Subject: Enclosed automatic cleaning line for our depots

We overhaul valves, pumps and metering units for plant operators, and we build our own workshop and field equipment. We equip four depots a year. Each needs an enclosed automatic line that cleans dismantled parts in baskets without anyone handling them between the stages.

Our procedure is fixed: ultrasonic wash, rinse, second ultrasonic wash, rinse, hot rinse, dry. The washes and the hot rinse run at 60 °C. With full tanks the line must be ready within three hours of switching on. Parts measure up to 350 x 550 mm in plan and 600 mm high. A loaded basket weighs up to 60 kg. We need ten baskets an hour over two shifts, and clean parts must stay under filtered air.

Everything, electrical cabinets included, must stand on 10.5 x 5.5 m with its doors shut, under services that hang at 4.3 m. There are aisles all round. The way in is a door 3.2 m wide and 4.3 m high, so our fitters will join the line up inside. The floor allows 10 t for the dry line.

Each depot provides:
- 200 V three-phase, with 78 kW set aside for the line
- compressed air at 7 bar and pure water at 3 bar
- 200 mm round extraction ducts overhead

Loads arrive and leave on our lift trolleys. These dock on two pins, 255 and 630 mm above the floor. They set a basket down with its underside at 1,000 mm and its middle up to 550 mm beyond the docking face, and can raise it another 100 mm.

The air inside will be warm, wet and alkaline. Nothing may drip from the machinery into the baths. Our own technicians service the line, so pumps, filters and heaters must come out singly. Guarding and stops follow ISO 12100 and IEC 60204-1.

---

**1. What the brief fixes**

Six stages and two trolley stations make eight places in a row. A basket makes seven transfers, each with four lift strokes. At ten baskets an hour and 16 hours a day that is 7 x 4 x 160 = 4,480 strokes a day, so guides and bearings must be sealed and need little care. The load cases are 60 kg on the hooks, the same 60 kg shaken in a wash tank, and about 660 litres in each tank.

**2. One robot or a beam that lifts every basket**

A walking beam would lift seven baskets at once: 420 kg, or 4.1 kN, before its own weight. It would also give every stage the same dwell. One two-axis robot lifts 60 kg and leaves each dwell free.

At 300 mm/s a 1,180 mm stroke takes 3.9 s, so 28 strokes take 110 s. Travel at 600 mm/s, the empty returns and the accelerations bring a basket to under 4 minutes. The brief allows 6.

**3. Keeping the machinery off the baths**

A portal over the tanks would shorten the overhang, but it puts the lift's guides and chain above open liquid. I put the travel rails behind the tanks and reach forward with an arm. Of the robot, only the arm, hooks and basket pass over the baths, with one sensor and its lead.

The price is a moment of 60 x 9.81 x 1.08 m = 636 N m about the travel rails. They stand 500 mm apart in height, so the payload adds 1.3 kN to each rail, shared by two size 25 blocks. The 40 x 40 x 3 arm alone would sag nearly 4 mm under 600 N at 714 mm, so a brace runs beneath it.

The rails lie on 100 x 100 x 12 steel beams. Their seats are milled 4 mm deep, and shims at every post bring the three lengths into line.

**4. Picking up a basket without a gripper**

A gripper needs an actuator and its supply in the vapour. Two plates with V hooks need neither. The hooks sink past the handles, step 50 mm sideways and rise. A hook's tip and half the handle take 33 + 6 = 39 mm, which leaves 11 mm.

Every rest stands at 1,000 mm, the trolleys' height. Horns and side guides centre the basket within 3 mm each way, and each V catches 25 mm either side.

**5. Drives**

| Axis | Needed | Available |
|---|---|---|
| Lift | (60 + about 21 kg) x 9.81 = 0.79 kN | 2.39 N m x 50 x 0.85 / 0.0507 m = 2.0 kN |
| Travel | about 250 kg x 1 m/s² = 250 N, plus friction | 2.39 x 15 x 0.9 / 0.03 m = 1.08 kN |
| Agitator | about 100 kg x 9.81 x 0.03 m = 29 N m | 110 N m |
| Shuttles, lid | friction and acceleration | 491 mm² x 0.6 MPa = 294 N, of which 250 N are counted on |

The lift uses a lube-free chain with a 6.3 kN working load; its drive peaks at 2.4 kN. Both servos have spring brakes. Motors and terminal board sit in an air-purged compartment.

**6. Tanks that wash, overflow and drain**

Each tank is 750 x 850 mm inside. In the washes that leaves 57 mm between the basket and the ultrasonic boxes on both sides. Notched weirs on all four walls spill into a gutter, from which a pump returns the liquid through a 5 micron filter. Gutters are 896 mm wide, so the tanks stand at 940 mm pitch.

Walls are 3 mm stainless 316 with a rib round them. Heating takes 660 x 4.19 x 40 K / 15 kW = 2.05 h, before losses.

In the two wash tanks a crank moves the basket 60 mm up and down on two 12 mm tines. At a tine's 50 mm high neck the stress is 294 N x 545 mm / 5,000 mm³ = 32 MPa.

The dryer has the same plan, with filtered hot air, air knives and a sliding lid.

**7. A line that passes a 3.2 m door**

One 8.5 m frame cannot enter. Three welded modules of 2.8, 2.9 and 2.8 m can. M12 bolts join them through welded sleeves, so the tubes aren't crushed. Tanks 2 and 5 stand over the joints and travel loose.

Height follows from the lift: a raised basket clears the closed dryer lid by 179 mm, and the arm at its top stays 73 mm below the filter fans.

**8. Guarding, cables and supplies**

Light curtains guard stations and windows. Five stop buttons, the service door's lock and the window curtain act through a two-channel safety controller. The mast's cables run in an energy chain on the lower beam; most fixed ones lie in a wireway behind the tanks. A lockout valve vents the air supply.

Below the guard rail the front bays would be mostly open, so a guard of 2 mm sheet closes each one. It stands on the skirt and is held by four screws. Its slots cool the motors and are 10 mm wide. ISO 13857 asks for 80 mm behind such a slot, and the nearest motor is 230 mm back. The first guard has a 120 x 180 mm window for the lockout valve. That calls for 850 mm, and the nearest open drive is 1.7 m back.

**9. Making four a year**

No piece earns a mould or a press tool at this volume.
- Frame: sawn 304 box tube, drilled in jigs and TIG welded.
- Tanks, gutters, pans, cladding: laser-cut, folded and welded; 316 for tanks and gutters.
- Mast and carriage plates: routed 6061, anodised.
- Rail beams: S235 tube, seats milled in one set-up, painted.
- Shafts and housings: turned.
- Window frames: sawn aluminium profile; panes: laser-cut acrylic.
- Bought: servos, reducers, guides, rack, chain, gearmotors, cylinders, pumps, filters, heaters, ultrasonics, blower, fans, valves, switchgear, and the platform for tending the baths, which isn't drawn in the model.

**10. Assembly and service**

1. Weld the modules with stands and pans; level and bolt them together.
2. Fit headers, skids, pumps, filters and agitator drives.
3. Set the tanks and dryer; close the pipe unions.
4. Fit the shuttles, and the regulators and valves on the air panel.
5. Shim the beams; fit rails and rack.
6. Build the mast aside, hang it on its blocks, add arm and hooks.
7. Fit control box, roof, cladding, windows, bay guards and doors; stand the generator cabinet alongside.
8. Wire the line and prove every stop.

Pumps and filters part at unions. With the bay's guard off, a tank heater comes out forward on four screws. At the first tank its flange, 760 mm above the floor at its lowest, must pass over the air panel's rail. A 60 mm tube there would reach 800 mm, so the rail is a flat bar 8 mm thick, which ends at 748 mm. The service door leads to a walkway behind the tanks.

**11. Check against the brief**

- Four a year: met, on general machines with drill jigs.
- Procedure: met in stages; cleaning and drying results to be tested.
- 60 °C within three hours: to be tested; 2.05 h before losses.
- Parts 350 x 550 x 600 mm: met. The gap between the handles is 388 mm, the length inside 623 mm, and about 790 mm is under liquid.
- 60 kg: met on lift, 0.79 of 2.0 kN, on tines, 32 MPa, and on hooks: if two of the four carry it all, 294 N x 40 mm / 1,200 mm³ = 10 MPa. 316 yields at about 205 MPa.
- Ten baskets an hour: met by the robot; drying within the cycle to be tested.
- Two shifts: wear of chain and agitator bushes to be tested.
- Filtered air: six HEPA fan units; cleanliness to be tested. At the unload opening a basket stands 130 mm in front of the fan, so the outflow there must be worked out, or the fan moved.
- Floor 10.5 x 5.5 m: met, 9.4 x 4.7 m with the cabinet.
- Height 4.3 m: met, 3.84 m.
- Door: met, widest module 2.9 of 3.2 m, height without feet 3.72 of 4.3 m.
- 10 t dry: met by estimate, 8.5 t; to be weighed.
- 78 kW: met by sum, 71 kW. The ratings alone add up to 78 kW, with nothing in reserve, and motor losses come on top. So the PLC holds off one tank heater while the ultrasonics run, which leaves free either its 15 kW or the ultrasonics' 12 kW. At most 78 - 12 = 66 kW then runs at once, and the motors' 7.6 kW add 5 kW of losses even at 60 % efficiency. The draw and the baths' 60 °C are to be tested.
- Air, water and 200 mm ducts: met in pressure and diameter; the flows are to be tested.
- Trolleys: height and reach met, and the sockets stand at 255 and 630 mm; forks to be tested, once the sizes of forks and pins have been asked for. The basket's middle stands 465 mm behind the panel, the forks have 36 mm of height under it, and the trolley must lift it over 60 mm horns.
- No drips: met in layout for rails, rack and chain; trays hang under the lower rail beam. The hooks dip about 100 mm into the baths, their sensor and its lead about 160 mm, so what they carry from one to the next is to be tested.
- Warm, wet, alkaline air: not shown. Alkali attacks the anodised plates of mast and carriage above about pH 8.5. The baths' chemistry must be known before release, and the plates coated or made of stainless steel if it calls for that.
- Single removal of pumps, filters and heaters: to be tested for the first tank's pump, which must be lifted out over the air panel, and for every tank's filter, whose 1.3 m housing must be tilted out past the guard rail, and for the air heater, which stands behind that rail at 710 to 1,160 mm (if one can't pass, the rail must be made removable); met for the rest, the first tank's heater with 760 - 748 = 12 mm to spare.
- ISO 12100 and IEC 60204-1: to be assessed and tested. The station curtains are too close: about 85 mm before the shuttle's front edge, where ISO 13855 asks for 2,000 mm/s x the stopping time, and at least 100 mm. Curtains or shuttle stop must move. The front bays' guards keep the distances in section 8. The motors' cooling behind them is to be tested, and so is how hot the first heater's head gets, since an arm through the lockout valve's window could reach it, about 0.75 m away.

Trade-offs I accept:
- The window sill is at 1,910 mm, above eye level, because the plumbing lies under the tanks. Tending a bath from the front needs a platform, and a bought one comes with each line, with steps, rails and wheel locks. Above 1,910 - 1,100 = 810 mm the sill would be too low to stop a fall, so the platform is 800 mm high. It is at most 900 mm deep and parks before the second bay, where it stands out no further than the generator cabinet. How much of a bath can be reached from it, with the near wall some 0.8 m behind the sill, is to be tested. An arm reaches about 0.85 m, so long tools or another way in have to be settled first.
- Filling is held to 12 L/min a tank, so that five overflows together send 60 L/min to the drain. An empty tank takes 55 minutes to fill.
- At the load end the overtravel sensor trips only 35 mm before the shock absorber, to leave room for the hooks' sidestep. A full-speed stop needs an estimated 70 mm, so the absorber takes the rest. It is rated for 130 J, and at the motor's full speed ½ x 250 x 0.63² = 50 J. A drive still pushing at its peak adds 3,200 N x 0.025 m = 80 J, which leaves no reserve, so its torque must be limited.
- Valves with closed centres would keep air in the cylinders after lockout. The slides' valves therefore rest with the supply on both sides of the piston, which are equal, so nothing drives the slide. At lockout the air leaves the way it came, through regulators that let it flow back. Throttles slow it both ways, to keep a slide from leaping when the air returns. The price is that a stopped slide isn't locked. How far it runs on, how fast the cylinders empty and the first stroke afterwards are to be tested.

Next, before release: move the station curtains or the shuttle stop, and settle the unload fan's place, the way to reach the baths and the material of the mast's and carriage's plates. Program the heater interlock before the first heat-up; the release needn't wait for that.

design.py (build123d, millimetres) builds the pieces and their assembly, and ends with product, the parts list, where each made piece names the folder of its shop programs. Its other words: bodies: what moves as one, the first standing still; joins: how the copies of a body hold; joints: a tree, each at 0 in the pose drawn; flexible: thin and springy; stops: copies that meet at the end of a range; loops: pins that close a linkage; couples: gears, screws, belts and cables; followers: pushed along until they touch; cables: drawn only; order: each copy with the way it comes from, and how far; show: about six seconds of the product at work; carries: the load of its use; yearly: how many are made in a year; spec: the ratings, loads, sizes and flows of such a product; drives: what moves each axis; tools: tool points with their payload. Part 1 of 7:

FILE: design.py
"""Enclosed automatic cleaning line: three stainless frame modules, five wet tanks, a dryer and a two-axis basket robot.

x runs along the line from the load end, y from the front face to the rear, z up from the floor.
"""
import math
from contextlib import contextmanager

from build123d import *


def row(count, pitch, middle=0):
    """Evenly spaced places about a middle."""
    return [middle + (i - (count - 1) / 2) * pitch for i in range(count)]


def corners(u, v):
    return [(-u, -v), (u, -v), (u, v), (-u, v)]


# ---------------------------------------------------------------- Shop standards
BEND_RADIUS = {1.5: 2.5, 2: 2.5, 3: 4}  # inside radius for each sheet thickness
CORNER_GAP = 0.5  # between the bends of a tray
EDGE_BREAK = 0.3  # on cut edges that a hand meets
CLEAR = {4: 4.5, 5: 5.5, 6: 6.6, 8: 9, 24: 25}  # clearance holes; a tapped hole has its thread's size
PITCH = {3: 0.5, 4: 0.7, 5: 0.8, 6: 1, 8: 1.25, 10: 1.5, 12: 1.75, 24: 3}
COUNTERBORE = {6: 11}
WASHERS = {5: (5.3, 15, 1.2), 6: (6.4, 18, 1.6), 8: (8.4, 24, 2), 10: (10.5, 30, 2.5), 12: (13, 37, 3)}  # DIN 9021: bore, outside, thickness
X, Y, Z = Vector(1, 0, 0), Vector(0, 1, 0), Vector(0, 0, 1)
CUT = Mode.SUBTRACT
BOTH = (-1, 1)

# ---------------------------------------------------------------- Frame
DEPTH, HEIGHT = 3690, 3800
BASE, BASE_WALL, BASE_Z = 100, 4, 80  # base tube, and its underside above the floor
POST, POST_WALL, LIGHT_WALL = 60, 3, 2
TAPPED_WALL = 6  # tubes that carry a rail, a tank, a skid or the control box on M6 screws
# Covers, saddles and switchgear, under 200 N a screw, go into plain 3 and 4 mm walls and plates, 3.7 pitches or more; a maker flow-drills a longer thread there
BAY, STATION = 1360, 1260  # clear widths between posts
DECK = BASE_Z + BASE
SILL, HEAD, HOOD_Z = 1910, 3060, 2220  # window sill, window head, top of a station's opening
GUARD_Z, GUARD_H, GUARD_D = 1035, 60, 25
END_MODULE, MID_MODULE = STATION + BAY + 3 * POST, 2 * BAY + 3 * POST
LENGTH = 2 * END_MODULE + MID_MODULE
MID_X = LENGTH / 2
STATION_X = POST + STATION / 2
PARTITION_X = STATION + 1.5 * POST
BAY_X = [END_MODULE - POST - BAY / 2, *row(2, BAY + POST, MID_X), LENGTH - END_MODULE + POST + BAY / 2]
FASCIA_W = MID_MODULE / 2
FASCIA_X = row(4, FASCIA_W, MID_X)
FRONT_Y, SHORT_Y, BEAM_POST_Y, REAR_Y = row(4, (DEPTH - POST) / 3, DEPTH / 2)
SIDE_BAY = SHORT_Y - FRONT_Y - POST
POST_LENGTH = HEIGHT - POST - DECK
POST_Z = DECK + POST_LENGTH / 2
SHORT_LENGTH = SILL - POST - DECK
FRONT_BOLT_Z, BEAM_BOLT_Z, BASE_BOLT_Y = (400, 3400), (2300, 3650), 3510  # M12 between the modules
VENT = 7  # lets the rear rails breathe while they are welded
JOINT_SLEEVE, JOINT_SLEEVE_WALL = 25, 2.5  # welded through the tubes and dressed flush, so that the bolts can't crush them; two modules may be 8 out of line, a beam 5
FOOT_THREAD, FOOT_BOSS_D, FOOT_BOSS_H, FOOT_PAD = 24, 85, 20, 90  # the boss spans the tube, so that its side walls bear the load
PAN_Y, PAN_H, PAN_FALL = 1870, 60, 0.5  # leak pans, which fall to their outlets
PAN_OUTLET, LEAK_X, LEAK_Y, LEAK_REACH = (350, -40), 450, PAN_Y - 35, 76  # the leak switch ends 3 above the pan
WALKWAY_T, WALKWAY_DOWN, HAND_HOLE_Y, SPANNER_GAP = 6, 12, 2100, (180, 170)
WIREWAY_Y, WIREWAY_W, WIREWAY_H, WIREWAY_START = 2280, 220, 110, 400

# ---------------------------------------------------------------- Cladding
SKIN, PROUD = 1.5, 25  # sheet, and how far the panels stand off the frame
TAB_W, TAB_X, TAB_LAND = 60, 450, 15  # hidden screw tabs on the return flanges
INSET_T, INSET_FLANGE, INSET_SCREW, INSET_SPAN = 2, 40, 25, 600  # roof and rear panels
FIT_GAP = 3  # round whatever is set into a welded opening: packed at the screws and sealed with silicone
ROOF_L = DEPTH / 2 - 1.5 * POST
ROOF_Y = row(2, ROOF_L + POST, DEPTH / 2)
REAR_H = (POST_LENGTH - POST) / 2
REAR_Z = row(2, REAR_H + POST, POST_Z)
END_Y = row(2, DEPTH / 2, DEPTH / 2)
END_TABS = [y + s * TAB_X for y in END_Y for s in BOTH]
SKIRT_TOP = 200
OPENING_W, OPENING_Z, LINTEL = 980, 1230, 35
NOTCH_W, NOTCH_Z = 640, 810
PORT_X, PORT_W, PORT_H = 480, 150, 110  # dark trolley sensors beside the notch
DOCK_Z, DOCK_D = (255, 630), 48
STRIP_X, STRIP_W, STRIP_Z = 550, 90, (1480, 1930)
STOP_Z, STRIP_BUTTON_Z, START_Z = 1565, row(4, 70, 1770), (1170, 1240)
CURTAIN, LONG_CURTAIN, SHORT_CURTAIN, WINDOW_CURTAIN_Z = 30, 980, 400, 2430  # light curtains behind both openings and behind the windows
CURTAINS = (("Long light curtain", LONG_CURTAIN, OPENING_W / 2 + 20, 1702), ("Short light curtain", SHORT_CURTAIN, NOTCH_W / 2 + 20, 1010))
BUTTON_HOLE = 22.5  # IEC 60947-5-1 push buttons
TOWER_X, TOWER_OUT, TOWER_Z, TOWER_D = 30, 55, 2330, 76
TOWER_POLE, TOWER_BODY, TOWER_TIER, TOWER_SCREWS = 290, 145, 80, 25
PANE, PANE_LAP, PANE_SCREW_X = 5, 20, 500
PANE_SCREW_Z = SILL - POST / 2
PANE_HOLE, PANE_LUG, PANE_LUG_T = 8.5, 30, 15  # the holes let the acrylic grow; lugs on the posts hold the panes' sides
END_LUG_Z, BAY_LUG_Z = row(3, 540, 800), (1120, 1500)
MULLION, MULLION_Y, GUARD_PITCH = 30, 45, 480  # they carry the smoked guard in the right half of the last bay
MULLION_X = (BAY_X[3] + 2 * MULLION, BAY_X[3] + (BAY - MULLION) / 2)
BAY_GUARD_Z, BAY_GUARD_FLANGE = (250, 940), 20  # lugs and flanges of the guards below the guard rail
GUARD_SLOT, GUARD_SLOT_Z, VALVE_WINDOW = (300, 10), (280, 900), (120, 180)  # cooling slots, and the way to the lockout valve
FAN_Y, FAN_L, FAN_W, FAN_H, FAN_INLET = 1200, 1100, 610, 200, 380  # filter fans
FAN_SCREWS = [(x, FAN_Y - ROOF_Y[0] + y, 0) for x, y in corners(FAN_L / 2 - 50, FAN_W / 2 - 30)]
FAN_HOLE = 9  # under large washers, so that a fan's threads may lie 1.5 off their places
RISER_D, RISER_Y = 200, 2620  # exhaust

# ---------------------------------------------------------------- Doors in the rear bays of the end walls
DOOR_W, DOOR_SPAN, DOOR_T = SIDE_BAY + 20, (SKIRT_TOP + 3, SILL - POST + 18), 2
HINGE_X, HINGE_OUT, HINGE_Z, DOOR_SWING = DOOR_W / 2 + 15, PROUD + 2, (450, 1600), 90
HINGE_D, HINGE_H, HINGE_PIN, HINGE_LEAF = 20, 50, 10, 10
LATCH_X, LATCH_Z, LATCH_REACH, LATCH_GRIP = 45 - SIDE_BAY / 2, (530, 1520), 36, -PROUD - PANE_LUG_T  # of the control door
TONGUE_T, TONGUE_RAMP = 6, 5  # the ramp draws the door in against its gasket
SWITCH_W, SWITCH_H, SWITCH_D, BRACKET_W, BRACKET_H, BRACKET_T = 40, 110, 40, 50, 150, 8  # guard lock, stop boxes, basket sensors and knife valve
LOCK_X, LOCK_Z, TARGET_T, TARGET_SPAN, HANDLE_SPAN = (BRACKET_W - SIDE_BAY) / 2, 1100, 8, 80, 120  # of the service door
HANDLE_SCREWS = [(LOCK_X + 70, -PROUD, z) for z in row(2, HANDLE_SPAN, LOCK_Z)]
TARGET_SCREWS = [(LOCK_X, -PROUD, z) for z in row(2, TARGET_SPAN, LOCK_Z)]
STOP_BOX_X, STOP_BOX_Z, BASKET_SENSOR_Z, KNIFE_VALVE_Z = row(2, MID_MODULE - POST, MID_X), 1400, 1110, 500
BASKET_SENSOR_Y = SHORT_Y + 20  # its beam passes behind the shuttle's side guide

# ---------------------------------------------------------------- Sliding windows
WINDOW_W, WINDOW_H = BAY - 2 * FIT_GAP, HEAD - SKIN - FIT_GAP - SILL
WINDOW_OUT, WINDOW_SCREW_Y = 30, 20
WEB, FIN, FIN_H, TRACK, WING = 10, 5, 15, 25, 31
WINDOW_D = 3 * FIN + 2 * TRACK
SASH_T, STILE, SASH_RAIL, SASH_WALL, GROOVE, GROOVE_D = 24, 32, 70, 3, 6.4, 12
PANE_ROOM = (2.5, 6)  # for the acrylic to grow into, at each side and at the top
PULL_W, PULL_H, PULL_T = 16, 110, 3
SASH_W, SASH_H = (WINDOW_W - 2 * WEB + STILE) / 2, WINDOW_H - 2 * WEB - 2
SASH_RUN = WINDOW_W - 2 * WEB - SASH_W
SASH_SCREW = 31  # from the sash's edge to the screw web of its rail

# ---------------------------------------------------------------- Instrument panel
BOARD_W, BOARD_H, BOARD_Z, BOARD_T = 1200, 370, 1460, 2
SCREEN_X, SCREEN_W, SCREEN_H = -200, 400, 290
METER, METER_SPOTS = 92, [(x, z) for x, z in ((130, -60), (290, -60), (480, -60), (480, 80), (130, 80))]  # IEC 61554 cut-outs
BOARD_STOP, BOARD_LAMP, BOARD_BUTTONS = (350, 80), (-510, 65), [(-510, -60), (260, 80)]
EAR = 10  # from an instrument's cut-out to its screws

# ---------------------------------------------------------------- Size 25 profile guides
RAIL_W, RAIL_H, RAIL_PITCH, RAIL_SUNK = 23, 22, 60, 9
GUIDE_H, BLOCK_W, BLOCK_L, BLOCK_THREAD, BLOCK_SCREWS = 36, 48, 84, 8, corners(17.5, 17.5)
SENSOR_L, SENSOR_GAP = 70, 2  # the gap is set with the lock nut; the sensors reach 2.8 on stainless steel

# ---------------------------------------------------------------- Tanks
TANK_X, TANK_Y = row(6, 940, MID_X), SHORT_Y  # wash, rinse, wash, rinse, hot rinse, dryer
AGITATED, HEATED, DRYER = (0, 2), (0, 2, 4), 5
TANK_W, TANK_L, TANK_H, TANK_T = 750, 850, 1070, 3
STAND_Z, LEG_IN = 750, 20
TANK_FOOT_T, TANK_FOOT_L, TANK_SCREW_X = 6, 880, 420
TANK_Z = STAND_Z + TANK_FOOT_T
RIM = TANK_Z + TANK_H
STAND_Y = TANK_L / 2 + 1
WEIR_PITCH, WEIR_W, WEIR_D, WEIR_ROOT = 50, 40, 20, 7
FLOOR_Z, FLOOR_SLOPE = 772, 1
GUTTER_W, GUTTER_L, GUTTER_Z, GUTTER_H = 896, 1060, 1700, 180
FLOW_Z, FLOW_HOLE, FLOW_PITCH, LEDGE, LEDGE_T = 872, 12, 60, 25, 10
HEATER_X, HEATER_Z, HEATER_BORE, HEATER_FLANGE, HEATER_SCREWS = -130, 835, 62, 150, corners(42, 42)
FLANGE_T, COVER_T, GASKET_D, GASKET_T, GASKET_SQUEEZED = 12, 10, 110, 2, 1.6
JACKET, JACKET_Z, RIB, RIB_Z, FLOOR_RIB_Y = 20, 930, 30, 1315, 140  # the ribs keep walls and floor under 115 MPa when full
SPILL_X, SPILL_Z, NIPPLE_L, TEE_X, TEE_H = 200, 1795, 50, 28, 100
COLLAR, FRESH_AIR_D = 43, 11  # the dryer's outlet stands above its floor; holes in the return duct let in a tenth of fresh air
REST_Z, REST_X, REST_H, REST_T, HORN_H, HORN_LEAD, BASKET_PLAY = 1000, 125, 50, 6, 60, 17, 3  # where baskets stand
TANK_LEAD_IN, SHUTTLE_LEAD_IN, HORN_TIP = (35, 70), (70, 110), 11  # how far off along the line a basket may arrive, and over what height it is centred
HANGER_LEG, TIE_H, SEAT_BAR_W, SEAT_BAR_T, SEAT_BAR_L = 30, 40, 20, 4, 630
SONIC_T, SONIC_W, SONIC_H, SONIC_Z = 70, 276, 405, 1100
SPRAY_D, SPRAY_WALL, SPRAY_X, SPRAY_Z, KNIFE_STUB, FITTING_L = 21.3, 2, 335, 1852, 25, 30
PROBE_X, PROBE_Y, PROBE_Z, GUTTER_PROBE_Y, GUTTER_PROBE_REACH = 30, -385, 1862, -480, 155
SPRAY_HOLES, KNIFE_HOLES = (1.5, 9, 80), (1.2, 19, 38)  # size, number and pitch: 12 L/min of water at 0.5 bar, 1300 L/min of air at 3 bar

# ---------------------------------------------------------------- Baskets
BASKET_W, BASKET_L, BASKET_H, BASKET_TRAY = 495, 650, 850, 120
BAIL_D, BAIL_X, BAIL_R, BAIL_SHOULDER, BAIL_TOP = 12, 200, 30, 660, 230
RING_D, RING_R, RING_Z = 8, 20, (350, 580)
FLOOR_BAR, FLOOR_BAR_Y = 12, row(3, 144)
BAIL_Y = BASKET_L / 2 - SKIN - BAIL_D / 2
HANDLE_Z = BASKET_H - BAIL_D / 2

# ---------------------------------------------------------------- Plumbing
PIPE_D, PIPE_WALL, PIPE_R = 33.7, 2, 70  # 1 inch pipe
DUCT_D, DUCT_WALL, DUCT_R = 76.1, 3, 160
SKID_RAIL, SKID_Y, SKID_T, SKID_W, SKID_SCREW_X = 40, (290, 650), 8, 700, 325
SKID_Z = DECK + SKID_RAIL + SKID_T
PUMP_X, FILTER_X, PUMP_Y, PIPE_Z, FILTER_IN_Z = -230, 130, 530, 330, 620
PUMP_SUCTION, PUMP_TOP, FILTER_D, FILTER_H, FILTER_NOZZLE = 60, 450, 140, 1250, 100
PUMP_SCREWS = [(PUMP_X + x, 370 + y, SKID_Z) for x, y in corners(75, 50)]
FILTER_SCREWS = [(FILTER_X + x, PUMP_Y + y, SKID_Z) for x, y in corners(66, 66)]
OVERFLOW_Y, DRAIN_X, DRAIN_Y, VALVE_L = 752, 280, 910, 100
HEADER, HEADER_LIFT, SUPPLY_Y, FILL_X, SADDLE, CAP_T = 50, 10, 170, 380, 45, 3
HEADER_TOP, UNION_L, LIMITER_L = DECK + HEADER_LIFT + HEADER, 54, 40
HEADER_BREAK = UNION_L / 2 + CAP_T  # each module has its own length of header
HEADER_SPANS = ((PARTITION_X - 14, END_MODULE - HEADER_BREAK), (END_MODULE + HEADER_BREAK, LENGTH - END_MODULE - HEADER_BREAK), (LENGTH - END_MODULE + HEADER_BREAK, 6300))
DRAIN_LENGTH = (FLOOR_Z - (TANK_Y - DRAIN_Y + PIPE_D / 2) * math.tan(math.radians(FLOOR_SLOPE)) - HEADER_TOP - VALVE_L - UNION_L) / 2
BLOWER_Z, BLOWER_OUT, BLOWER_TOP, HOT_AIR_Y, HOT_AIR_Z = 450, -120, 690, PUMP_Y - 80, 1760
AIR_HEATER_L, AIR_FILTER_L, STUB_L, SLEEVE_GAP, SLEEVE_L = 450, 330, 40, 20, 80  # hose clips hold flexible sleeves on the stubs
SLEEVE_T, SLEEVE_GRIP = 3, 0.3
AIR_HEATER_Z = BLOWER_TOP + SLEEVE_GAP
AIR_FILTER_Z = AIR_HEATER_Z + AIR_HEATER_L + SLEEVE_GAP
HEATER_POST_OUT, HEATER_POST_TOP, HEATER_FOOT_T, EAR_IN = 110, 1520, 10, 25
PLENUM_D, PLENUM_Z, PLENUM_H, DAMPER_H = 350, 1650, 200, 150
PLENUM_SLOT_X, VENT_Z, VENT_GAP = row(4, 330), PLENUM_Z + 120, 20  # the gap lets the plenum take the dryer's wet air without sucking on it
LIP_W, LIP_H, LIP_Y, LIP_Z = 200, 100, 1870, 1890  # ducts that draw the vapour off at the heated tanks' rear lips, before it reaches the mast
LIP_X = [BAY_X[bay] + PLENUM_SLOT_X[column] for bay, column in ((0, 0), (0, 2), (1, 1), (1, 3), (2, 3), (3, 0))]
VENT_X = BAY_X[3] + PLENUM_SLOT_X[2]
RISER_TOP = HEIGHT + 40

# ---------------------------------------------------------------- Agitators
AGITATOR_TOP, AGITATOR_RAIL = 1930, 460
SLIDER_T, SLIDER_Z, SLIDER_BLOCK_Z = 10, (1510, 2020), (1620, 1870)
SLIDER_Y = PAN_Y - GUIDE_H - SLIDER_T
TINE_T, TINE_W, TINE_ROOT = 12, 60, 1580  # the roots reach past both guide blocks and rib the slider
TINE_SCREW_Z = row(9, 50, (TINE_ROOT + SLIDER_Z[1]) / 2)
TINE_X = REST_X - (TINE_T - REST_T) / 2
CRANK_X, CRANK_Z, CRANK_R, CRANK_D, CRANK_T, ROD_L, ROD_T = 160, 1260, 30, 110, 25, 250, 12
PIN_D, PIN_L, BUSH_D, BUSH_FLANGE = 16, 16, 22, 3
CRANK_GUARD_W, CRANK_GUARD_Z, SPACER_L, SPACER_X = 210, (1160, 1420), 100, 85  # the slider and the tines stay 30 clear of guard and gutter
GEARMOTOR_PLATE, GEARMOTOR_PILOT, GEARMOTOR_SCREWS = 220, 80, corners(55, 55)
SHAFT_D, KEY_W, KEY_H, KEY_OUT = 22, 6, 6, 2.5  # output shafts with DIN 6885 keys
KEYWAY_DEPTH, SHAFT_PLAY = KEY_OUT + 0.3, 0.03
LUG_T, PARK_X, PARK_Z = 6, -100, 1507  # the slider uncovers its sensor in the top 3 mm of its stroke

# ---------------------------------------------------------------- Air slides of the shuttles and the dryer's lid
STROKE, SLIDE_RAIL, SLIDE_BLOCK_Y, SLIDE_TUBE, SLIDE_OFFSET = 800, 1300, 200, 1900, 210
CYLINDER_TUBE_H, TABLE_L, TABLE_SCREWS = 40, 180, corners(17.5, 60)
CYLINDER_SCREWS = corners(17, (STROKE + TABLE_L) / 2 + 52)
CYLINDER_PLAY = 2  # one foot locates a cylinder; the other is slotted by this much each way
SLIDE_H = POST + GUIDE_H
SHUTTLE_Z, SHUTTLE_GAUGE, SHUTTLE_LEG_Y, SHUTTLE_T, SHUTTLE_W = 840, 200, (400, 1900), 5, 500
SPACER_H, SPACER_D, SPACER_WALL = 23, 12, 2.5  # spacers lift the plate 29 over the cylinder's end caps, where it would shear a finger
SHUTTLE_TOP = SHUTTLE_Z + SLIDE_H + SPACER_H + SHUTTLE_T
LID_Z, LID_L, LID_H, LID_GAUGE, LID_SPACER = 1876, 900, 25, 450, 6  # rail and cylinder stand 42 off the hot walls, behind foam, and carry the lid on ceramic
LID_W, RUNWAY_Z, RUNWAY_BRACKET_Y, RUNWAY_BRACKET_H = 2 * LID_GAUGE + 70, LID_Z - LID_SPACER - SLIDE_H, TANK_L / 2 - 10, 70
SEAL_LIP, SEAL_H, SEAL_SQUEEZE = 2, 14, 0.5  # round the dryer's rim
RIM_JACKET = (2 * RUNWAY_BRACKET_Y - 10, LID_Z - SEAL_H - GUTTER_Z)

# ---------------------------------------------------------------- Robot: travel axis
ROBOT_X, OVERRUN = TANK_X[2], 100  # where it stands, and its run past each end station
TRAVEL = (STATION_X - OVERRUN - ROBOT_X, LENGTH - STATION_X + OVERRUN - ROBOT_X)
BEAM, BEAM_WALL, BEAM_Z, BEAM_SCREW = 100, 12, (2950, 3450), 25
SEAT, SHIM_W, SHIM_H, SHIM_T = 4, 50, 80, 4  # the seats are milled this deep in one set-up; shims at each post bring the six beams into line
BEAM_MID_Y = BEAM_POST_Y - POST / 2 - SHIM_T - BEAM / 2
BEAM_Y = BEAM_MID_Y - BEAM / 2 + SEAT  # the seats of rails and rack
RAIL_DOWN, RACK_UP, RACK_RIB = 20, 15, 6  # from a beam's middle; rail and rack each lie against a shoulder
TRAVEL_RAIL, TRAVEL_RAIL_Z, TRAVEL_BLOCK_X = 7880, [z - RAIL_DOWN for z in BEAM_Z], (-190, 200)
PLATE_T, PLATE_SUNK, PLATE_X, PLATE_Z = 20, 7, (-240, 440), 2880
PLATE_Y = BEAM_Y - GUIDE_H - PLATE_T
PINION_X, PINION_D, PINION_HUB, PINION_W = 300, 60, 12, 22  # module 2, 30 teeth; its end stays 3 off the beam
RACK_L, RACK_W, RACK_H, RACK_PITCH = 7500, 25, 22, 250
RACK_X, RACK_Z = MID_X + PINION_X, BEAM_Z[0] + RACK_UP
PINION_Z = RACK_Z + RACK_H + PINION_D / 2
TRAVEL_RATIO, LIFT_RATIO = 15, 50
STOP_W, STOP_T, STOP_OUT, STOP_SCREW, BUFFER_D, BUFFER_H = 40, 25, 58, 11, 25, 20
END_STOP, END_STOP_OUT, END_STOP_SCREWS = 60, 72, corners(21, 21)
ABSORBER_D, ABSORBER_L, ABSORBER_STROKE, ABSORBER_OUT = 25, 115, 25, 20  # 50 J at full speed is 2.5 kN over the stroke
DOG_Z, DOG_L, DOG_H, DOG_SUNK, TRAVEL_SENSOR_X = BEAM_Z[1] + 24, 120, 20, 7, (-190, 290, 400)  # overtravel at each end, and home
DOG_EARLY = (35, 85)  # the overtravel sensors trip this far before the shock absorbers; at the load end the hooks first step 50 aside, to pass the handles
ZONE_X, ZONE_Z, CAM_L, CAM_H, CAM_W = 400, BEAM_Z[1] + BEAM / 2 + 25, 2410, 45, 85  # the zone switch sees its cams while the mast is over the tanks
DRIP_L, DRIP_W, DRIP_LIP, DRIP_OUT = 1300, 100, 20, 25
TROUGH_L, TROUGH_X, TROUGH_W, TROUGH_H, CARRIER_H, CARRIER_R = 2100, (1700, 3900), 76, 50, 44, 100
TROUGH_PLAY = 1  # each way in its screw slots
CARRIER_Z = row(2, 2 * CARRIER_R, BEAM_Z[0] + BEAM / 2 + SKIN + CARRIER_H / 2 + CARRIER_R)  # the energy chain's lower and upper run
GLIDE_L, GLIDE_H, GLIDE_STANDS, STAND_W, STAND_FOOT = 1850, 30, (-325, 825), 56, 40  # the upper run glides in these troughs, and never spans more than 1.9 m
GLIDE_X, GLIDE_Z, CARRIER_END_X = row(2, GLIDE_L, 6400), CARRIER_Z[1] - CARRIER_H / 2 - SKIN, 190
LEAD_X, LEAD_Z, LEAD_HOLE = 340, 3320, 46  # where the cables pass the travel plate
SPLASH_T, SPLASH_Z, SPLASH_SCREW, SPLASH_SCREW_Z = 10, 1950, 15, (2050, 2800)
SPLASH_HOLE = 9.5  # under large washers and screws that are only snug, so that the PP can grow

# ---------------------------------------------------------------- Robot: lift axis
MAST_Z, MAST_HALF, MAST_T, MAST_FRONT = (1960, 3710), 115, 15, 1980
MAST_SIDE = MAST_HALF + MAST_T
GUIDE_Y, LIFT_RAIL, LIFT_RAIL_X, LIFT_BLOCK_Z = 2020, 1520, 80, 105
CARRIAGE_W, CARRIAGE_H, CARRIAGE_Z = 220, 300, 3370
CARRIAGE_Y = GUIDE_Y - GUIDE_H - PLATE_T
LIFT, RAISED = (-1180, 20), 1080
LIFT_RAIL_Z = CARRIAGE_Z + sum(LIFT) / 2
CHAIN_PITCH, SPROCKET_TEETH, CHAIN_W, CHAIN_T, TOOTH_W = 15.875, 20, 22, 15.1, 8.7  # ANSI 50, over its pins and inner plates
CHAIN_PLAY, TOOTH_TIP, GULLET, HUB_D, HUB_W, ANCHOR_T = 0.15, 4.5, 10.4, 80, 20, 25
SPROCKET_R = CHAIN_PITCH / 2 / math.sin(math.pi / SPROCKET_TEETH)
CHAIN_Y = GUIDE_Y - GUIDE_H + ANCHOR_T - CHAIN_PLAY - CHAIN_T / 2
DRIVE_AT, IDLER_AT, TENSIONER_AT = (CHAIN_Y + SPROCKET_R, 3630), (CHAIN_Y + SPROCKET_R, 2040), (CHAIN_Y + 139, 3480)  # 222 links
TAKE_UP = (2133, 2188)  # the tensioner's slot takes up 2.3 links
SHAFT_BODY, SHAFT_SEAT, SHAFT_END, BEARING_W = 30, 25, 182, 12
BEARING_FLOAT = 0.25  # at each housing, so that the mast's width can't preload the bearings
RING_GROOVE, RING_T = 44.5, 1.75  # DIN 472 for a 42 mm bore
DRIVE_BEARING, IDLER_BEARING, AXLE_SEAT, AXLE_D = 47, 42, 20, 25  # 6005 and 6004
HOUSING_PILOT, HOUSING_D, HOUSING_T, HOUSING_SCREWS, SEAL_D, SEAL_W = 60, 96, 12, corners(27.5, 27.5), 40, 7
COUPLING_X, COUPLING_L, MOUNT_X, MOUNT_H = 155, 60, 235, 140
REDUCER_PILOT, REDUCER_SCREWS, REDUCER_REACH, REDUCER_L, BEVEL_AT, BEVEL_OUT = 80, corners(35.4, 35.4), 58, 130, 105, 95
SERVO, SERVO_L, SERVO_PILOT, SERVO_SHAFT, SERVO_SCREWS = 80, 150, 70, 19, corners(31.8, 31.8)  # 80 mm servo flange
MAST_SCREW_Z, SIDE_SCREW_Z, COVER_SCREW_Z = row(4, 220, 3320), row(6, 270, 2840), row(3, 400, 2420)
CAP_SCREW_Y, COVER_SCREW_X, COVER_Y = (2120, 2230), (180, 390), 1975
LIFT_SENSOR_Z, SLACK_Z = (2070, 3500), 2128  # lower overtravel, and raised, which permits long travel
SLACK_X = 7  # the slack-chain sensor faces the edges of the link plates
HOOK_LEAD_Z = 2580  # foot of the loop in the hook sensor's lead; with the lift down it still hangs above the mast's foot
MAST_LEAD_AT, MAST_LEAD_HOLE, BUSH_WALL = (2100, 3300), 20, 3
COVER_HOLE, GROMMET_D = (MAST_SIDE + 65, COVER_Y + 27), 16
PCB_X, PCB_Z, PCB_W, PCB_H, PCB_T, PCB_SCREWS, STANDOFF = 335, 3190, 120, 90, 1.6, corners(55, 40), 12
PCB_CORNER, PCB_HOLE, TRUNK_SOCKET, SENSOR_SOCKETS = 2, 3.2, (0, 32), [(u, -32) for u in row(7, 13)]
ARM, ARM_R, ARM_Z, BRACE_Z, SPREADER_Z = 40, 120, CARRIAGE_Z + 115, (3275, 3200), 3140
ARM_FLANGE_W, ARM_FLANGE_T, ARM_SCREWS = 104, 10, corners(38, 132)
HOOK_Y, YOKE_T, HOOK_V, HOOK_LEG = 160, 8, 25, 30
ANCHOR_SCREWS, ANCHOR_W, ANCHOR_H, ANCHOR_SLOT = corners(22, 18), 64, 60, CHAIN_W + 1
CLAMP_T, CLAMP_H, COMB_T, COMB_TEETH, COMB_PAST = 8, 80, 8, 4, 4  # the teeth reach this far past the rollers' middle

# ---------------------------------------------------------------- Control box, air panel and generator cabinet
CONTROL_X, CONTROL_D, CONTROL_Y, CONTROL_W, CONTROL_H, CONTROL_LIFT = 205, 220, 3055, 1000, 1620, 35  # x of its back; it stands clear of the skirt
CONTROL_POST_X = 280
CONTROL_BAR_Y = tuple(row(2, 2 * CONTROL_POST_X, CONTROL_Y))
BACKPLATE_T, DOOR_GASKET, DOOR_GASKET_T = 3, 14, 12  # the rim presses a third into the gasket
BACKPLATE_Z, EARTH_Z = 770, -620
BACKPLATE_SCREWS = [*corners(CONTROL_POST_X, BACKPLATE_Z), (CONTROL_POST_X, EARTH_Z)]  # the fifth is the earth screw of backplate, box and frame
DOOR_FACE = -CONTROL_X - PROUD
DOOR_EARTH, ISOLATOR, ISOLATOR_AT = (400, DOOR_FACE, EARTH_Z), 64, (-320, DOOR_FACE, 550)
EARTH_LOOP_Y, EARTH_LOOP_W, EARTH_LOOP_DROP = -175, 80, 130  # the door's earth lead hangs in a loop that lets the door open fully
BOX_FAN, BOX_FAN_AT, EXIT_FILTER_AT = 170, (-120, -CONTROL_D / 2, -CONTROL_H / 2), (CONTROL_W / 2, -CONTROL_D / 2, 640)  # in through the floor, out at the side
GLAND_D, GLANDS = 40, [(u, -70, -CONTROL_H / 2) for u in (-440, -380)]
ENTRY_W, ENTRY_H, ENTRY_T, ENTRY_AT = 124, 232, 12, (CONTROL_W / 2, -85, 150 - CONTROL_H / 2)  # the field cables' way in
# width, height, depth and places on the backplate of what the control box holds
SWITCHGEAR = {
    "Main breaker": (140, 260, 105, [(-320, 600)]),
    "Safety contactor": (140, 200, 150, [(-130, 600), (40, 600)]),
    "Safety relay": (45, 110, 115, [(190, 600)]),
    "Power supply": (90, 130, 130, [(310, 600)]),
    "Auxiliary breakers": (72, 85, 75, [(420, 600)]),
    "Branch breakers": (432, 85, 75, [(x, 370) for x in row(2, 440, 15)]),
    "PLC": (420, 110, 115, [(-180, 175)]),
    "Servo drive": (70, 170, 180, [(180, 175), (310, 175)]),
    "Braking resistor": (60, 170, 30, [(420, 175)]),
    "Inverter": (70, 130, 130, [(x, -70) for x in row(8, 90)]),
    "Circuit protectors": (72, 85, 75, [(420, -70)]),
    "Heater relay": (110, 150, 130, [(x, -300) for x in row(4, 170)]),
    "Terminal rail": (820, 60, 55, [(0, -500)]),
}
AIR_X, AIR_Y, AIR_W, AIR_TOP, REGULATOR_Z, MANIFOLD_Z = 1810, 92, 580, 740, 600, 370
REGULATOR_X, MANIFOLD = row(5, 105), (440, 70, 70)
LOCKOUT_Z, LOCKOUT_KNOB, PADLOCK_HOLE = 450, (12, 40, 20), 8  # the lockout valve, on the post beside the air panel
AIR_RAIL_X, AIR_RAIL_Y, AIR_RAIL_T = (PARTITION_X + POST / 2, AIR_X + AIR_W / 2), 60, 8  # the flat rail over the air panel; the first tank's heater comes out above it
CABINET_X, CABINET_Y, CABINET_W, CABINET_D, CABINET_Z, CABINET_TOP = 9010, -950, 600, 1300, BASE_Z + 8, 2250
DUCT_Y, DUCT_W, DUCT_H, DUCT_SCREW = 190, 90, 55, 60  # cable duct from the line to the cabinet
DUCT_X = (LENGTH - BASE / 2, CABINET_X - CABINET_W / 2 + 40)
CLINCH_D, CLINCH_H, CLINCH_HOLE, CLINCH_SHANK = 8.7, 2, 6.4, 0.9  # self-clinching nut M5
RACK_FLANGE, RACK_HOLES, RACK_PANEL = 75, 465, 483  # IEC 60297, 19 inch
GENERATOR_H, GENERATOR_D, GENERATOR_Z, CABINET_EARTH = 266, 450, (720, 990), (0, 0, 8)
DOOR_Z = ((CABINET_Z, 584), (1126, CABINET_TOP))
CABINET_METERS = (("Generator display", 230, 210, 1900), ("Generator keypad", 280, 250, 1500))


# ================================================================ Features


def block(x0, x1, y0, y1, z0, z1, mode=Mode.ADD):
    """A box between its limits."""
    with Locations(((x0 + x1) / 2, (y0 + y1) / 2, (z0 + z1) / 2)):
        Box(abs(x1 - x0), abs(y1 - y0), abs(z1 - z0), mode=mode)


def boss(d, length, spots, way, mode=Mode.ADD):
    """Cylinders that run from each spot along way."""
    with Locations(*[Plane(spot, z_dir=way) for spot in spots]):
        Cylinder(d / 2, length, align=(Align.CENTER, Align.CENTER, Align.MIN), mode=mode)


def drill(d, depth, spots, way):
    """Holes that enter at each spot and run along way."""
    boss(d, depth, spots, way, CUT)


def counterbore(d, depth, sunk, spots, way):
    """Clearance holes for cap screws of size d, with their heads sunk."""
    drill(CLEAR[d], depth, spots, way)
    drill(COUNTERBORE[d], sunk, spots, way)


def countersink(d, depth, spots, way):
    """Clearance holes for ISO 10642 screws of size d."""
    drill(CLEAR[d], depth, spots, way)
    with Locations(*[Plane(spot, z_dir=way) for spot in spots]):
        Cone(1.14 * d, CLEAR[d] / 2, 1.14 * d - CLEAR[d] / 2, align=(Align.CENTER, Align.CENTER, Align.MIN), mode=CUT)


def across(way, start=(0, 0, 0)):
    """The plane square to a main axis, with its x on the next axis."""
    return Plane(start, x_dir=(abs(way.Z), abs(way.X), abs(way.Y)), z_dir=way)


def box_section(w, h, wall):
    with BuildSketch() as section:
        RectangleRounded(w, h, 1.5 * wall)
        RectangleRounded(w - 2 * wall, h - 2 * wall, 0.5 * wall, mode=CUT)
    return section.sketch


def tube(way, length, w=POST, h=None, wall=POST_WALL):
    """Box tube along a main axis, centred on the origin; w lies on the next axis."""
    extrude(across(way) * box_section(w, h or w, wall), length / 2, both=True)


def prism(plane, outline, length, holes=(), rounds=0, mode=Mode.ADD):
    """An outline on a plane, extruded along the plane's normal."""
    with BuildSketch(plane) as section:
        Polygon(*outline, align=None)
        if rounds:
            fillet(section.vertices(), rounds)
        for hole in holes:
            Polygon(*hole, align=None, mode=CUT)
    extrude(section.sketch, length, dir=plane.z_dir, mode=mode)


def turned(profile, plane=Plane.XY, mode=Mode.ADD):
    """A profile of (radius, height) points, revolved about the plane's normal."""
    with BuildSketch(Plane(plane.origin, x_dir=plane.x_dir, z_dir=-plane.y_dir)) as section:
        Polygon(*profile, align=None)
    revolve(section.sketch, Axis(plane.origin, plane.z_dir), mode=mode)


def outline(u0, u1, v0, v1):
    return [(u0, v0), (u1, v0), (u1, v1), (u0, v1)]


def fold(plane, path, t, w0, w1):
    """Sheet t thick to the left of a path on a plane, with the brake's radius at each corner, from w0 to w1 along the normal."""
    points = [Vector(*p) for p in path]
    lefts = [Z.cross(b - a).normalized() for a, b in zip(points, points[1:])]
    pairs = list(zip([lefts[0], *lefts], [*lefts, lefts[-1]]))
    inner = [p + (a + b) * (t / (1 + a.dot(b))) for p, (a, b) in zip(points, pairs)]
    with BuildSketch(plane.offset(w0)) as section:
        Polygon(*points, *inner[::-1], align=None)
        for p, q, (a, b) in zip(points[1:-1], inner[1:-1], pairs[1:-1]):
            hollow, round_side = (q, p) if a.cross(b).Z > 0 else (p, q)
            fillet(section.vertices().sort_by_distance(hollow)[0], BEND_RADIUS[t])
            fillet(section.vertices().sort_by_distance(round_side)[0], BEND_RADIUS[t] + t)
    extrude(section.sketch, w1 - w0, dir=plane.z_dir)


def tray(plane, u0, u1, v0, v1, t, depth, open_sides="", tight=False):
    """A folded tray with its outer face on a plane and its flanges behind it; open_sides from left, right, bottom and top.

    A tight one holds liquid: its flanges meet corner to corner and are TIG welded, which also fills the bend reliefs.
    """
    left, right, bottom, top = (side not in open_sides for side in ("left", "right", "bottom", "top"))
    gap = BEND_RADIUS[t] + t + CORNER_GAP
    if left or right:
        fold(Plane(plane.origin, x_dir=plane.x_dir, z_dir=plane.y_dir), [(u0, depth)] * left + [(u0, 0), (u1, 0)] + [(u1, depth)] * right, t, v0 + gap * bottom, v1 - gap * top)
    if bottom or top:
        fold(Plane(plane.origin, x_dir=plane.y_dir, z_dir=-plane.x_dir), [(v0, depth)] * bottom + [(v0, 0), (v1, 0)] + [(v1, depth)] * top, t, gap * right - u1, -u0 - gap * left)
    for u, across_u in ((u0, 1), (u1, -1)) if tight else ():
        for v, across_v in ((v0, 1), (v1, -1)):
            for a, b, c, d in ((0, t, t + CORNER_GAP, gap), (t + CORNER_GAP, gap, 0, t)):
                prism(plane.offset(-depth), outline(*sorted((u + across_u * a, u + across_u * b)), *sorted((v + across_v * c, v + across_v * d))), depth - gap - t)


def slot(length, width, depth, spots, way, along):
    """Round-ended slots that enter at each spot."""
    with BuildSketch(*[Plane(spot, x_dir=along, z_dir=way) for spot in spots]) as section:
        SlotOverall(length, width)
    extrude(section.sketch, depth, dir=way, mode=CUT)


def window(w, h, r, depth, spots, way, along):
    """Cut-outs with round corners that enter at each spot."""
    with BuildSketch(*[Plane(spot, x_dir=along, z_dir=way) for spot in spots]) as section:
        RectangleRounded(w, h, r)
    extrude(section.sketch, depth, dir=way, mode=CUT)


def hexagon(flats, z0, z1, mode=Mode.ADD):
    with BuildSketch(Plane.XY.offset(z0)) as section:
        RegularPolygon(flats / 2, 6, major_radius=False)
    extrude(section.sketch, z1 - z0, mode=mode)


# ================================================================ Standard fasteners


def make_cap_screw(d, length):
    head, key = {3: (5.5, 2.5), 4: (7, 3), 5: (8.5, 4), 6: (10, 5), 8: (13, 6), 10: (16, 8)}[d]
    with BuildPart() as screw:
        turned([(0, -length), (d / 2, -length), (d / 2, 0), (head / 2, 0), (head / 2, d), (0, d)])
        hexagon(key, 0.45 * d, d, CUT)
    return screw.part


def make_button_screw(d, length):
    head, height, key = {4: (7.6, 2.2, 2.5), 5: (9.5, 2.75, 3), 6: (10.5, 3.3, 4)}[d]
    with BuildPart() as screw:
        turned([(0, -length), (d / 2, -length), (d / 2, 0), (head / 2, 0), (head / 2, 0.3 * height), (0.25 * head, height), (0, height)])
        hexagon(key, 0.4 * height, height, CUT)
    return screw.part


def make_sunk_screw(d, length):
    with BuildPart() as screw:
        turned([(0, -length), (d / 2, -length), (d / 2, -0.62 * d), (1.12 * d, 0), (0, 0)])
        hexagon(0.625 * d, -0.45 * d, 0, CUT)
    return screw.part


def make_bolt(d, length):
    with BuildPart() as bolt:
        boss(d, length, [(0, 0, 0)], -Z)
        hexagon(1.5 * d, 0, 0.625 * d)
    return bolt.part


def make_nut(d, height, flats=None):
    with BuildPart() as nut:
        hexagon(flats or 1.5 * d, 0, height)
        drill(d, height, [(0, 0, 0)], Z)
    return nut.part


# ================================================================ Frame

END_CROSSES = (BASE / 2, PARTITION_X, END_MODULE - BASE / 2)
MID_CROSSES = row(3, (MID_MODULE - BASE) / 2)
END_PANEL_TABS = [x + s * TAB_X - END_MODULE / 2 for x in (STATION_X, FASCIA_X[0]) for s in BOTH]
MID_PANEL_TABS = [x + s * TAB_X - MID_X for x in FASCIA_X[1:3] for s in BOTH]


def make_end_base():
    with BuildPart() as base:
        tube(X, END_MODULE, BASE, wall=BASE_WALL)
        drill(CLEAR[FOOT_THREAD], BASE_WALL, [(x - END_MODULE / 2, 0, -BASE / 2) for x in END_CROSSES], Z)
        drill(5, BASE_WALL, [(x, 0, -BASE / 2) for x in END_PANEL_TABS], Z)
    return base.part


def make_middle_base():
    with BuildPart() as base:
        tube(X, MID_MODULE, BASE, wall=BASE_WALL)
        drill(CLEAR[FOOT_THREAD], BASE_WALL, [(x, 0, -BASE / 2) for x in MID_CROSSES], Z)
        drill(5, BASE_WALL, [(x, 0, -BASE / 2) for x in MID_PANEL_TABS], Z)
    return base.part


def make_base_cross():
    with BuildPart() as cross:
        tube(Y, DEPTH - 2 * BASE, BASE, wall=BASE_WALL)
        drill(CLEAR[FOOT_THREAD], BASE_WALL, [(0, 0, -BASE / 2)], Z)
        drill(JOINT_SLEEVE, BASE, [(-BASE / 2, BASE_BOLT_Y - DEPTH / 2, 0)], X)
        drill(6, BASE_WALL, [(0, y + s * SADDLE - DEPTH / 2, BASE / 2) for y in (SUPPLY_Y, DRAIN_Y) for s in BOTH], -Z)
    return cross.part


def make_end_cross():
    with BuildPart() as cross:
        tube(Y, DEPTH - 2 * BASE, BASE, wall=BASE_WALL)
        drill(CLEAR[FOOT_THREAD], BASE_WALL, [(0, 0, -BASE / 2)], Z)
        drill(5, BASE_WALL, [(0, y - DEPTH / 2, -BASE / 2) for y in END_TABS + row(2, 2 * DUCT_SCREW, DUCT_Y)], Z)
    return cross.part


def make_sleeve(d, wall, length):
    with BuildPart() as sleeve:
        extrude(round_section(d, wall), length / 2, both=True)
    return sleeve.part


def make_foot_boss():
    with BuildPart() as nut:
        turned([(FOOT_THREAD / 2, 0), (FOOT_BOSS_D / 2 - 1, 0), (FOOT_BOSS_D / 2, 1), (FOOT_BOSS_D / 2, FOOT_BOSS_H), (FOOT_THREAD / 2, FOOT_BOSS_H)])
    return nut.part


def make_foot():
    with BuildPart() as foot:
        turned([(0, 0), (FOOT_PAD / 2, 0), (FOOT_PAD / 2, 8), (16, 18), (FOOT_THREAD / 2, 18), (FOOT_THREAD / 2, 115), (0, 115)])
        hexagon(27, 18, 32)
    return foot.part


def make_front_post():
    with BuildPart() as post:
        tube(Z, POST_LENGTH)
    return post.part


def make_partition_post():
    with BuildPart() as post:
        tube(Z, POST_LENGTH)
        drill(5, POST_WALL, [Vector(spot) + Y * POST / 2 for spot in ears(LONG_CURTAIN, 0, WINDOW_CURTAIN_Z - POST_Z)], -Y)
    return post.part


def make_joint_post():
    with BuildPart() as post:
        tube(Z, POST_LENGTH)
        drill(JOINT_SLEEVE, POST, [(-POST / 2, 0, z - POST_Z) for z in FRONT_BOLT_Z], X)
    return post.part


def make_beam_post():
    with BuildPart() as post:
        tube(Z, POST_LENGTH)
        drill(JOINT_SLEEVE, POST, [(-POST / 2, 0, z - POST_Z) for z in BEAM_BOLT_Z], X)
        drill(JOINT_SLEEVE, POST, [(0, -POST / 2, z + s * BEAM_SCREW - POST_Z) for z in BEAM_Z for s in BOTH], Y)
        drill(5, POST_WALL, [(s * SPLASH_SCREW, -POST / 2, z - POST_Z) for z in SPLASH_SCREW_Z for s in BOTH], Y)
    return post.part


def make_rear_post():
    with BuildPart() as post:
        tube(Z, POST_LENGTH)
        drill(5, POST, [(-POST / 2, POST / 2 - INSET_SCREW, z + s * INSET_SPAN - POST_Z) for z in REAR_Z for s in BOTH], X)
        drill(VENT, POST, [(-POST / 2, 0, 0)], X)
    return post.part


def make_short_post():
    with BuildPart() as post:
        tube(Z, SHORT_LENGTH)
    return post.part


def make_mullion():
    with BuildPart() as mullion:
        tube(Z, SHORT_LENGTH, MULLION)
        drill(5, POST_WALL, [(0, -MULLION / 2, z) for z in row(4, GUARD_PITCH)], Y)
    return mullion.part


def make_end_top_rail():
    with BuildPart() as rail:
        tube(X, END_MODULE)
        drill(5, POST_WALL, [(x, 0, POST / 2) for x in END_PANEL_TABS], -Z)
    return rail.part


def make_middle_top_rail():
    with BuildPart() as rail:
        tube(X, MID_MODULE)
        drill(5, POST_WALL, [(x, 0, POST / 2) for x in MID_PANEL_TABS], -Z)
    return rail.part


def make_roof_rail():
    with BuildPart() as rail:
        tube(Y, DEPTH - 2 * POST)
        drill(5, POST, [(-POST / 2, y + s * INSET_SPAN - DEPTH / 2, POST / 2 - INSET_SCREW) for y in ROOF_Y for s in BOTH], X)
        drill(5, POST_WALL, [(0, y - DEPTH / 2, POST / 2) for y in END_TABS], -Z)
    return rail.part


def make_window_rail():
    """Below a window, and turned over, above it. The window's screws clamp one wall, through access holes in the other; the tapped holes hold the pane under the sill."""
    with BuildPart() as rail:
        tube(X, BAY)
        for d, way in ((CLEAR[5], -Z), (14, Z)):
            drill(d, POST_WALL, [Vector(s * TAB_X, WINDOW_SCREW_Y - POST / 2, 0) - way * POST / 2 for s in BOTH], way)
        drill(5, POST_WALL, [(s * PANE_SCREW_X, -POST / 2, 0) for s in BOTH], Y)
    return rail.part


def make_bay_rail():
    with BuildPart() as rail:
        tube(X, BAY)
    return rail.part


def make_station_rail():
    with BuildPart() as rail:
        tube(X, STATION)
        drill(5, POST_WALL, [(s * TAB_X, 0, -POST / 2) for s in BOTH], Z)
    return rail.part


def make_long_side_rail():
    with BuildPart() as rail:
        tube(Y, 2 * SIDE_BAY + POST)
        drill(5, POST_WALL, [(0, y - SHORT_Y, POST / 2) for y in END_TABS[:3]], -Z)
        drill(5, POST, [(-POST / 2, y + s * PANE_SCREW_X, 0) for y in row(2, SIDE_BAY + POST) for s in BOTH], X)
    return rail.part


def make_short_side_rail():
    with BuildPart() as rail:
        tube(Y, SIDE_BAY)
        drill(5, POST_WALL, [(0, END_TABS[3] - (BEAM_POST_Y + REAR_Y) / 2, POST / 2)], -Z)
        drill(5, POST, [(-POST / 2, s * PANE_SCREW_X, 0) for s in BOTH], X)
    return rail.part


def make_partition_rail():
    with BuildPart() as rail:
        tube(Y, 2 * SIDE_BAY + POST)
    return rail.part


def make_guard_rail():
    with BuildPart() as rail:
        tube(X, FASCIA_W, GUARD_D, GUARD_H, LIGHT_WALL)
    return rail.part


def make_station_bar():
    with BuildPart() as bar:
        tube(X, END_CROSSES[1] - END_CROSSES[0] - BASE, BASE, wall=BASE_WALL)
    return bar.part


def make_bay_bar():
    with BuildPart() as bar:
        tube(X, MID_CROSSES[2] - BASE, BASE, wall=BASE_WALL)
    return bar.part


def make_leak_pan():
    """Its rear flange is at y = 0."""
    with BuildPart() as pan:
        half = (MID_CROSSES[2] - BASE) / 2
        tray(Plane((0, 0, 0), x_dir=X, z_dir=-Z), -half, half, 0, PAN_Y - BASE - 0.5, 2, PAN_H, tight=True)
        drill(14, 2, [(*PAN_OUTLET, 0)], Z)
    return pan.part


def make_drain_elbow():
    with BuildPart() as elbow:
        bent([(0, 0, 0), (0, 0, -45), (0, 70, -45)], 25, round_section(17, 1.5))
        extrude(round_section(44, 15), -3)
    return elbow.part

def make_walkway():
    """The service floor behind the tanks, with a hand hole for hoses and leads. A spanner reaches the middle feet and the base bolts through its corners."""
    half = (MID_CROSSES[2] - BASE) / 2
    with BuildPart() as plate:
        block(-half, half, PAN_Y + BASE, DEPTH - BASE, 0, WALKWAY_T)
        window(300, 120, 30, WALKWAY_T, [(0, HAND_HOLE_Y, 0)], Z, X)
        window(2 * SPANNER_GAP[0], 2 * SPANNER_GAP[1], 30, WALKWAY_T, [(s * half, y, 0) for s in BOTH for y in (PAN_Y + BASE, DEPTH - BASE)], Z, X)
    return plate.part


def make_wireway(length):
    half = WIREWAY_W / 2
    with BuildPart() as wireway:
        fold(Plane.YZ, [(-half, WIREWAY_H), (-half, 0), (half, 0), (half, WIREWAY_H)], 2, -length / 2, length / 2)
    return wireway.part


def make_partition(notch_y, notch_w):
    """Between a station and the tanks, with a notch for the air tubes or the wireway."""
    with BuildPart() as sheet:
        block(-SKIN / 2, SKIN / 2, -SIDE_BAY / 2, SIDE_BAY / 2, 0, SHORT_LENGTH)
        window(notch_w, 2 * WIREWAY_H + 20, 8, SKIN, [(-SKIN / 2, notch_y, 0)], X, Y)
    return sheet.part


# ================================================================ Cladding

FACE = Plane.XZ.offset(PROUD)  # the outer face of a panel whose frame lies at y = 0


def tabs(z, screw_y, middle=0, play=0):
    """Two screw tabs that carry a return flange on under or over a rail; z is their underside."""
    spots = [(middle + s * TAB_X, screw_y, z) for s in BOTH]
    for x, y, _ in spots:
        block(x - TAB_W / 2, x + TAB_W / 2, 0, y + TAB_LAND, z, z + SKIN)
    if play:
        slot(2 * play + CLEAR[5], CLEAR[5], SKIN, spots, Z, X)
    else:
        drill(CLEAR[5], SKIN, spots, Z)


def make_fascia():
    with BuildPart() as panel:
        tray(FACE, -FASCIA_W / 2, FASCIA_W / 2, HEAD - SKIN, HEIGHT + SKIN, SKIN, PROUD)
        tabs(HEIGHT, POST / 2)
        tabs(HEAD - SKIN, WINDOW_SCREW_Y, play=FASCIA_X[0] - BAY_X[0])
    return panel.part


def station_span(hand):
    """From the line's end to the first window, about the station's middle."""
    return sorted((-hand * (STATION_X + PROUD), hand * (PARTITION_X - STATION_X)))


def make_hood(hand):
    with BuildPart() as panel:
        tray(FACE, *station_span(hand), HOOD_Z - SKIN, HEIGHT + SKIN, SKIN, PROUD)
        tabs(HEIGHT, POST / 2)
        tabs(HOOD_Z - SKIN, POST / 2)
        x = hand * (TOWER_X - STATION_X)
        drill(CLEAR[5], SKIN, [(x, -PROUD, TOWER_Z + s * TOWER_SCREWS) for s in BOTH], Y)
        drill(14, SKIN, [(x, -PROUD, TOWER_Z)], Y)
    return panel.part


def make_station_panel(hand):
    top = HOOD_Z - SKIN
    with BuildPart() as panel:
        tray(FACE, *station_span(hand), BASE_Z - SKIN, top, SKIN, PROUD)
        tabs(top - SKIN, POST / 2)
        tabs(BASE_Z - SKIN, BASE / 2)
        window(OPENING_W, top - LINTEL - OPENING_Z, 5, SKIN, [(0, -PROUD, (top - LINTEL + OPENING_Z) / 2)], Y, X)
        window(NOTCH_W, 2 * (OPENING_Z - NOTCH_Z), 5, SKIN, [(0, -PROUD, OPENING_Z)], Y, X)
        for s in BOTH:
            instrument_hole(PORT_W, PORT_H, (s * PORT_X, -PROUD, GUARD_Z), SKIN)
        drill(CLEAR[5], SKIN, [Vector(spot) - Y * PROUD for _, h, x, z in CURTAINS for s in BOTH for spot in ears(h, s * x, z)], Y)
        drill(DOCK_D + 0.5, SKIN, [(0, -PROUD, z) for z in DOCK_Z], Y)
        drill(BUTTON_HOLE, SKIN, [(hand * STRIP_X, -PROUD, z) for z in (STOP_Z, *STRIP_BUTTON_Z, *START_Z)], Y)
    return panel.part
